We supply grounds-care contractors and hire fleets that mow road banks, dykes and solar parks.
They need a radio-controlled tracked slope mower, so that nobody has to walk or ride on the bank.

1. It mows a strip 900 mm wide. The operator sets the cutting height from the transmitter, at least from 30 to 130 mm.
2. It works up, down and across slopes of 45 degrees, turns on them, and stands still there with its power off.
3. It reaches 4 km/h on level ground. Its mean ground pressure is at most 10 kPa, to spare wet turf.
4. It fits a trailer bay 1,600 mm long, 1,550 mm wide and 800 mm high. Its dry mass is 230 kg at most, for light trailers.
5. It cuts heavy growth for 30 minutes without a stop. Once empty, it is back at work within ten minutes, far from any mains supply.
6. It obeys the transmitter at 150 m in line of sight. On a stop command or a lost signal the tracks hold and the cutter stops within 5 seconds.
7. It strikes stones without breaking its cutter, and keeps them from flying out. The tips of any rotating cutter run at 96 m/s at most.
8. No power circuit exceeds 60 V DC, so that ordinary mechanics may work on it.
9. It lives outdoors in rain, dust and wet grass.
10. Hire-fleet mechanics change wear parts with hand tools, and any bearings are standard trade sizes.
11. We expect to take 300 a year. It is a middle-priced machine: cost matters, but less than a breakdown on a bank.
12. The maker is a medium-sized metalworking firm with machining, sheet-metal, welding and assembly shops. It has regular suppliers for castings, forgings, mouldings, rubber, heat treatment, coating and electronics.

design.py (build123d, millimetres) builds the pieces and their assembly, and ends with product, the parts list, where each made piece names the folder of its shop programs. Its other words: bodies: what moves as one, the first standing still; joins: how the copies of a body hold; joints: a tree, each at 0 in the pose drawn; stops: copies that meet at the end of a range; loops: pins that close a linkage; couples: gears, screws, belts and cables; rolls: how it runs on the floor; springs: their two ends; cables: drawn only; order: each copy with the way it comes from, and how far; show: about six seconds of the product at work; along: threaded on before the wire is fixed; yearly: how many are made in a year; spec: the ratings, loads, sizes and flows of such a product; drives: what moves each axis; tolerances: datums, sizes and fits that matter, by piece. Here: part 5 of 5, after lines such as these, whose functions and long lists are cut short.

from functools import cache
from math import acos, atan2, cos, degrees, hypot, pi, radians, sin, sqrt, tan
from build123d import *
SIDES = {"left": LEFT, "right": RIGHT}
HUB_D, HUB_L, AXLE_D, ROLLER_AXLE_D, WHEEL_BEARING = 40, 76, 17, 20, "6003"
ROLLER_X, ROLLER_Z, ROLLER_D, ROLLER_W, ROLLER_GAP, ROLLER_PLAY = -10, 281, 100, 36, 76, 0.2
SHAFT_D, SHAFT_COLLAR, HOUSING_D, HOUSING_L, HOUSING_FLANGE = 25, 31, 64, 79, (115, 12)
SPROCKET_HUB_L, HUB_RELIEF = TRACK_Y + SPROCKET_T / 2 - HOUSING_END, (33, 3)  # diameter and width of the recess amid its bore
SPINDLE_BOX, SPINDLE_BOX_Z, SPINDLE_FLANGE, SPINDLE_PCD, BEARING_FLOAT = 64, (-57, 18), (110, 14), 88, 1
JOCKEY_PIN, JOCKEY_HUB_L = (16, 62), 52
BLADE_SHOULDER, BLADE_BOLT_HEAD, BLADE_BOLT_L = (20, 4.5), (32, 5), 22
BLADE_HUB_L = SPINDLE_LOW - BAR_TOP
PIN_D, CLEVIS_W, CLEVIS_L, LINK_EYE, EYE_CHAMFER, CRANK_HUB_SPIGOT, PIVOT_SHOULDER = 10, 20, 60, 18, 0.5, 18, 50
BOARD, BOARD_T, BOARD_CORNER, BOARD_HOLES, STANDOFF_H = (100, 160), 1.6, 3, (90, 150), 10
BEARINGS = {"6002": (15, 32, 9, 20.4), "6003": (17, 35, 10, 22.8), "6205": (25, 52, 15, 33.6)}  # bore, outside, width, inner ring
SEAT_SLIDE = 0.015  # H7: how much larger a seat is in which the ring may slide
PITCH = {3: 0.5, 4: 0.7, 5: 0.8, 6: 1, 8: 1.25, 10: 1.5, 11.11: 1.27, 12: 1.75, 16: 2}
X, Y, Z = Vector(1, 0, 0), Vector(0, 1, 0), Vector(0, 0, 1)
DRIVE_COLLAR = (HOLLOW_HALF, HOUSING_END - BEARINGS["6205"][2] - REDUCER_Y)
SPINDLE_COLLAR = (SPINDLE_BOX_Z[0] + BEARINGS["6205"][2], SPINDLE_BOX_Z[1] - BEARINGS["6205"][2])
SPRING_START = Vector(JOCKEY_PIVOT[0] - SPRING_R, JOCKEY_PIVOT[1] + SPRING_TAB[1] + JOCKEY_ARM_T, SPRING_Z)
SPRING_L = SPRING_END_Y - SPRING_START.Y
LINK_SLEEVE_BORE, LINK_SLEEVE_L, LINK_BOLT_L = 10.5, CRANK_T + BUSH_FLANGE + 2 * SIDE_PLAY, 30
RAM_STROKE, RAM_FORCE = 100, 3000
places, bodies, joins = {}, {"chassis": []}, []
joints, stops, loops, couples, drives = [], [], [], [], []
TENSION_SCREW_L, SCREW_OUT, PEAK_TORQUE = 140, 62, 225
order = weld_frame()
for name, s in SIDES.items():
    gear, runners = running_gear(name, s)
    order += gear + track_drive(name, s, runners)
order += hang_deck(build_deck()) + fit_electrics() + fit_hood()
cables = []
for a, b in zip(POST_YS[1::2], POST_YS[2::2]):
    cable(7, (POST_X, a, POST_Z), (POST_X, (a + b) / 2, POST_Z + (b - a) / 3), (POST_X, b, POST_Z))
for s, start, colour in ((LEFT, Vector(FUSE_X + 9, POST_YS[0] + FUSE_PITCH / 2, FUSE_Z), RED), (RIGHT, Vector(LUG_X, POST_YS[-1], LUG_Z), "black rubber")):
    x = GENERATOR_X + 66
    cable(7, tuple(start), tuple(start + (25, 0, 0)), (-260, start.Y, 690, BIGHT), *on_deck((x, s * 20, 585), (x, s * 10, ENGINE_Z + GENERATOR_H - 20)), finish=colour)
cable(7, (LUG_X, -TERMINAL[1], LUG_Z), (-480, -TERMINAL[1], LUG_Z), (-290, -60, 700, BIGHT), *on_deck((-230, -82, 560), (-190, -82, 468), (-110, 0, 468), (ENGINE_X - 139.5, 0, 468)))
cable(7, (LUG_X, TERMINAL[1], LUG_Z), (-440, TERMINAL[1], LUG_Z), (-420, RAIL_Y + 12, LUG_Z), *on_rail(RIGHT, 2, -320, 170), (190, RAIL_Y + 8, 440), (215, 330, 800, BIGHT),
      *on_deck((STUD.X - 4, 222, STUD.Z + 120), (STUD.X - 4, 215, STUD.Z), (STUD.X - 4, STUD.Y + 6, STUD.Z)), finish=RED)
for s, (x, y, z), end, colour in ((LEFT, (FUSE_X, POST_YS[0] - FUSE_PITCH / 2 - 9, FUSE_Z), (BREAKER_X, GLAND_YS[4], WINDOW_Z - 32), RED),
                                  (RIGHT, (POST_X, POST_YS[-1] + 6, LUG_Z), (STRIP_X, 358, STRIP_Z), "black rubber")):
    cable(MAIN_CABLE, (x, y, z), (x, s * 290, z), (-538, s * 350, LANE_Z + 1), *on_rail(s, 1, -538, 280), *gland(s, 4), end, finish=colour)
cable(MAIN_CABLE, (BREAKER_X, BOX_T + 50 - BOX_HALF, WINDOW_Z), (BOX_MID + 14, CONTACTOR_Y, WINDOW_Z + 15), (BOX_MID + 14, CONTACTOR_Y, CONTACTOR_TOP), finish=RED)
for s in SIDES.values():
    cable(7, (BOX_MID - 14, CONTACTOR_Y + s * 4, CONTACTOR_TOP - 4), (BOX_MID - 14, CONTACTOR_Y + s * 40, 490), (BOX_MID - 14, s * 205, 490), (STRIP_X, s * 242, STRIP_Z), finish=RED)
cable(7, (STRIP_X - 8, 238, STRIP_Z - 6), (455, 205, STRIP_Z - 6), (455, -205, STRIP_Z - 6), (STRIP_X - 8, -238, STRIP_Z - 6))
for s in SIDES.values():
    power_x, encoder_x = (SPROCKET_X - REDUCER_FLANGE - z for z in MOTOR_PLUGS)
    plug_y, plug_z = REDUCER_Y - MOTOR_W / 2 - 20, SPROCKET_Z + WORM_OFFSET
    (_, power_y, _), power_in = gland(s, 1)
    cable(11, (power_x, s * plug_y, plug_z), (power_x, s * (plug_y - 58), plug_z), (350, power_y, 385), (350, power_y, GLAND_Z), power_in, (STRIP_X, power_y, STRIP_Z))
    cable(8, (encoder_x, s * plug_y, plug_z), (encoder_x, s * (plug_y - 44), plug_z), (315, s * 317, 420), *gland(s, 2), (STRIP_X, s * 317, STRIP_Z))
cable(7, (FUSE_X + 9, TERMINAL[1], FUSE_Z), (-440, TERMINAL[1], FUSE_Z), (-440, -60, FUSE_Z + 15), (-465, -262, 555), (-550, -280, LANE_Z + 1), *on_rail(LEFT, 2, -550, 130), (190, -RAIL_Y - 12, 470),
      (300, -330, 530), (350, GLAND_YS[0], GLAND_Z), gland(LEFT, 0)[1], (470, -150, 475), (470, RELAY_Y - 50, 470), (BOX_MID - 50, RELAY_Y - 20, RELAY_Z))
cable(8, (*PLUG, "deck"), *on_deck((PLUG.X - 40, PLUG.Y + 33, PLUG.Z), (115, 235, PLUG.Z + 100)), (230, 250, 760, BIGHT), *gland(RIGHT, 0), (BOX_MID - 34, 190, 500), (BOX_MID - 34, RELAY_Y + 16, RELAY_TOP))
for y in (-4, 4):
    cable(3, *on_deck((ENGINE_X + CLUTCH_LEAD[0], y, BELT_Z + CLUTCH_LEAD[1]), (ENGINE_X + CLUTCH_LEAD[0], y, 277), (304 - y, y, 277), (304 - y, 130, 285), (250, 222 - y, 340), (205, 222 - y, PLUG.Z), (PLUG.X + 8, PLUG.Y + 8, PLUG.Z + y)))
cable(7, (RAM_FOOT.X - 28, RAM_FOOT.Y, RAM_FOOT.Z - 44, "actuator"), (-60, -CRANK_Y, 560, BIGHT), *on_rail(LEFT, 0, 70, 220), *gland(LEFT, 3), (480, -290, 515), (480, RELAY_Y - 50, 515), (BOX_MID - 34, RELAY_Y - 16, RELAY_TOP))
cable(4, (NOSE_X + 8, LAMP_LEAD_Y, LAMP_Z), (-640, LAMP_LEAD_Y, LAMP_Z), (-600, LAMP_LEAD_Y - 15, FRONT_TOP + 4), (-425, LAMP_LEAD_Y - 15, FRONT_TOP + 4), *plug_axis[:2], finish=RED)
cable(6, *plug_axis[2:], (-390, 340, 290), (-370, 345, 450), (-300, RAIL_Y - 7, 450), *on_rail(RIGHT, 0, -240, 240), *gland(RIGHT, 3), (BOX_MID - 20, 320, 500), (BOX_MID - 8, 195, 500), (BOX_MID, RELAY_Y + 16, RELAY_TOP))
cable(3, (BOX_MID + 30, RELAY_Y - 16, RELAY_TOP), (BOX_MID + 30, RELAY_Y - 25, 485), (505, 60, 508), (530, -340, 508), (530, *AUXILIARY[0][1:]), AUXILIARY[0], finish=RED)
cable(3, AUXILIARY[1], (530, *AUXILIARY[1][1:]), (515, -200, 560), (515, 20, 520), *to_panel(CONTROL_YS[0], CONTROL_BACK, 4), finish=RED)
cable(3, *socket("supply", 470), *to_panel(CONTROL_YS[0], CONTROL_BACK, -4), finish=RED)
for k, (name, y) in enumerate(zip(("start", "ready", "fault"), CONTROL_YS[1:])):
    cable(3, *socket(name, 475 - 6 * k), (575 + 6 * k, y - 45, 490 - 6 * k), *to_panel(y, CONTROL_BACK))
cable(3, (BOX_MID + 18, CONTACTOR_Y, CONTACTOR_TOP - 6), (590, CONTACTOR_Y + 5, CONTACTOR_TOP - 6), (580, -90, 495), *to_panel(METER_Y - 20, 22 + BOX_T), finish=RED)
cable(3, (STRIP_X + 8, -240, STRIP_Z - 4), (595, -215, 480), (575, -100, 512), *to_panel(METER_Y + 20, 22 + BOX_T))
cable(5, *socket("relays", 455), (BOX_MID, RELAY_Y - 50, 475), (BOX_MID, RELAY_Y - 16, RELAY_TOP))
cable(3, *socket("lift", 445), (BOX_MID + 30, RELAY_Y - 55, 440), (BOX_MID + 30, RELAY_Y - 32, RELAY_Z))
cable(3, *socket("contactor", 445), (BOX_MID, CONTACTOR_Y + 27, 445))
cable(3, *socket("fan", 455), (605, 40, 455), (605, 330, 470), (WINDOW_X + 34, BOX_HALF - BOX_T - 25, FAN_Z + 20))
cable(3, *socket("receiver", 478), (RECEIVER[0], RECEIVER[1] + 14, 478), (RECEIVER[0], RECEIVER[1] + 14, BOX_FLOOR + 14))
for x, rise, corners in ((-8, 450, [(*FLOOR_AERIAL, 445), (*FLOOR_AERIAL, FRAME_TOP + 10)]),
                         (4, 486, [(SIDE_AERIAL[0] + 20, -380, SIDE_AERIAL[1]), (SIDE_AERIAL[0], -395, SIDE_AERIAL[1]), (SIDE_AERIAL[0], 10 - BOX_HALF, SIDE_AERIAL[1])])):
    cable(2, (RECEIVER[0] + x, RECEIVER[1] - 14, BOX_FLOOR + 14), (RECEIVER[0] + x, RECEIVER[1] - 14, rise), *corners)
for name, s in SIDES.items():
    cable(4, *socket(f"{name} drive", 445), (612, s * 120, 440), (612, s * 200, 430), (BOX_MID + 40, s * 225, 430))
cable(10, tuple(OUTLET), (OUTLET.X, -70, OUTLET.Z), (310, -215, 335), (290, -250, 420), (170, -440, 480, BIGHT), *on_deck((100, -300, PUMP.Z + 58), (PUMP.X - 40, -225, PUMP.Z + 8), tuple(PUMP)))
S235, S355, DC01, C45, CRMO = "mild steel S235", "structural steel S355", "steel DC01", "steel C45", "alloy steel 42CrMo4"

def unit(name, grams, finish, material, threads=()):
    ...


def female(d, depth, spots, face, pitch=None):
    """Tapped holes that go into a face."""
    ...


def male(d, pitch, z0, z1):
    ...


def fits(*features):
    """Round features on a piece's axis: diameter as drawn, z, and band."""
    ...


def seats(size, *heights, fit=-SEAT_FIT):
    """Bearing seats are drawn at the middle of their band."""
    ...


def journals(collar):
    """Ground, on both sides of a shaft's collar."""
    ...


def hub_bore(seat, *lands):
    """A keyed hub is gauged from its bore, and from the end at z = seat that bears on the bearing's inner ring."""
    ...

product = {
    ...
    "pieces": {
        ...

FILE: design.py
        "Nose washer": unit("heavy washer DIN 7349 M6", 5, "zinc steel", "steel"),
        "Panel gasket": unit("EPDM panel gasket 22 x 28 x 1", 0.3, "black rubber", "rubber EPDM"),
        "Gland gasket": unit("EPDM sealing washer for an M20 gland, 20 x 24 x 1", 0.2, "black rubber", "rubber EPDM"),
        "Roller washer": unit("washer ISO 7093 M6", 3, "zinc steel", "steel"),
        "End washer": unit("washer ISO 7094 M12", 43, "zinc steel", "steel"),
        "Clutch washer": unit("hardened washer 7/16 x 1 1/2", 32, "zinc steel", "steel"),
        "Plain washer": {"bought": "ISO7089 M6"},
        "Exhaust lock washer": unit("wedge-lock washer pair M8", 1.5, "zinc steel", "steel"),
        "Guard lock washer": unit("wedge-lock washer pair M6", 0.7, "blackened steel", "steel"),
        "Axle screw, thread lock": {"bought": "ISO4762 M10x20", "finish": "blackened steel"},
        "Roller screw, thread lock": {"bought": "ISO4762 M6x16", "finish": "zinc steel"},
        "Flange screw, thread lock": {"bought": "ISO4762 M8x25"},
        "Reducer screw, thread lock": {"bought": "ISO4762 M8x30"},
        "End bolt": unit("hexagon bolt ISO 4017 M12 x 25, thread lock", 37, "zinc steel", "steel", male(12, PITCH[12], 0, -25)),
        "Tension screw": {"bought": f"ISO4017 M16x{TENSION_SCREW_L}"},
        "Housing screw, thread lock": {"bought": "ISO7380 M8x20"},
        "Hub screw, thread lock": {"bought": "ISO4762 M8x16"},
        "Blade bolt": unit("shouldered mower blade bolt M12 x 22, class 10.9, shoulder 20 x 4.5", 52, "blackened steel", "steel", male(12, PITCH[12], 0, -BLADE_BOLT_L)),
        "Blade centre bolt": unit("hexagon bolt ISO 4017 M12 x 30, thread lock", 41, "zinc steel", "steel", male(12, PITCH[12], 0, -30)),
        "Skirt bolt": {"bought": "ISO4017 M6x20"},
        "Generator screw, thread lock": {"bought": "ISO4762 M6x16"},
        "Terminal screw, nylon patch": {"bought": "ISO4762 M6x10"},
        "Filter screw, nylon patch": {"bought": "ISO7380 M4x12"},
        "Engine screw, thread lock": {"bought": "ISO4762 M10x20"},
        "Cover screw, thread lock": {"bought": "ISO7380 M6x10"},
        "Jockey bolt": {"bought": "ISO4017 M10x45"},
        "Exhaust screw": {"bought": "ISO4762 M8x20"},
        "Guard screw": {"bought": "ISO7380 M6x12", "finish": "blackened steel"},
        "Unit screw, nylon patch": {"bought": "ISO7380 M4x8"},
        "Board screw, nylon patch": {"bought": "ISO4762 M3x6"},
        "Box screw, thread lock": {"bought": "ISO7380 M6x12"},
        "Lid screw, thread lock": {"bought": "ISO7380 M5x8"},
        "Clamp screw, thread lock": {"bought": "ISO4762 M6x120"},
        "Hood screw, thread lock": {"bought": "ISO7380 M6x12", "finish": "zinc steel"},
        "Nose screw, thread lock": {"bought": "ISO4762 M6x16"},
        "Filter nut": {"bought": "ISO10511 M4"},
        "Tension nut": unit("hexagon weld nut DIN 929 M16", 29, "steel", S235, female(16, 13, [(0, 0)], Plane.XY.offset(13))),
        "Pivot nut": {"bought": "ISO7040 M10"},
        "Blade nut": unit("all-metal lock nut ISO 7042 M12, class 10", 17, "zinc steel", "steel", female(12, 12, [(0, 0)], Plane.XY.offset(12))),
        "Skirt nut": {"bought": "ISO7040 M6"},
        "Tension locknut": {"bought": "ISO4035 M16"},
        "Latch nut, thread lock": {"bought": "ISO4035 M16"},
        "Tie rod nut": {"bought": "ISO4035 M10"},
        "Aerial nut, thread lock": {"bought": "ISO4035 M10"},
        "Clinch nut M6": {"bought": "CLINCH M6"},
        "Clinch nut M5": {"bought": "CLINCH M5"},
        "Standoff": {"bought": f"STANDOFF M3x{STANDOFF_H}"},
        "Pin clip": {"bought": "DIN6799 8"},
    },
    "bodies": bodies,
    "joins": joins,
    "joints": joints,
    "stops": stops,
    "springs": [{"copy": "Jockey spring-1", "from": ["jockey arm", list(SPRING_START)], "to": ["deck", list(SPRING_START + Y * SPRING_L)]}],
    "loops": loops,
    "couples": couples,
    "drives": drives,
    "rolls": {"along": [-1, 0, 0], "wheels": [["left road wheel 1", "Road wheel half-1"], ["left road wheel 4", "Road wheel half-7"], ["right road wheel 1", "Road wheel half-9"], ["right road wheel 4", "Road wheel half-15"]], "driven_by": "left road wheel 1"},
    "cables": cables,
    "order": order,
    "show": [{"light": True, "seconds": 0.5},
             {"move": {"deck lift": -80, "crankshaft": 720}, "seconds": 1.5},
             {"move": {"left sprocket": 720, "right sprocket": 720, "crankshaft": 2520}, "seconds": 3, "steady": True},
             {"move": {"deck lift": 0, "crankshaft": 3240}, "seconds": 1.2}],
    "tolerances": {"Wheel hub": fits(*seats(WHEEL_BEARING, HUB_L / 2 - 5, 5 - HUB_L / 2)), "Axle housing": fits(*seats("6205", HOUSING_L - 8)),
                   "Spindle housing": fits(*seats("6205", SPINDLE_BOX_Z[1] - 8), *seats("6205", SPINDLE_BOX_Z[0] + 8, fit=SEAT_SLIDE)),
                   "Spindle": journals(SPINDLE_COLLAR), "Drive shaft": journals(DRIVE_COLLAR),
                   "Blade hub": hub_bore(BLADE_HUB_L, BLADE_HUB_L / 2), "Sprocket hub": hub_bore(0, SPROCKET_HUB_L / 4, 3 * SPROCKET_HUB_L / 4),
                   "Roller axle": fits(*((BEARINGS["6002"][0], way * (ROLLER_GAP + ROLLER_W) / 2, "h7") for way in (1, -1))),
                   "Wheel axle": fits((AXLE_D, 0, "h7")), "Idler axle": fits((AXLE_D, 0, "h7")),
                   "Jockey pin": fits((JOCKEY_PIN[0], JOCKEY_PIN[1] / 2, "h9")), "Link sleeve": fits((LINK_EYE - 2, LINK_SLEEVE_L / 2, "h9"))},
    "spec": {"grams": 230000, "volts": 48, "use": "vehicle, outdoor", "rpm": 3600,
             "loads": [*({"joint": f"{name} sprocket", "newton_metres": PEAK_TORQUE} for name in SIDES), {"joint": "deck lift", "newtons": RAM_FORCE}]},
}
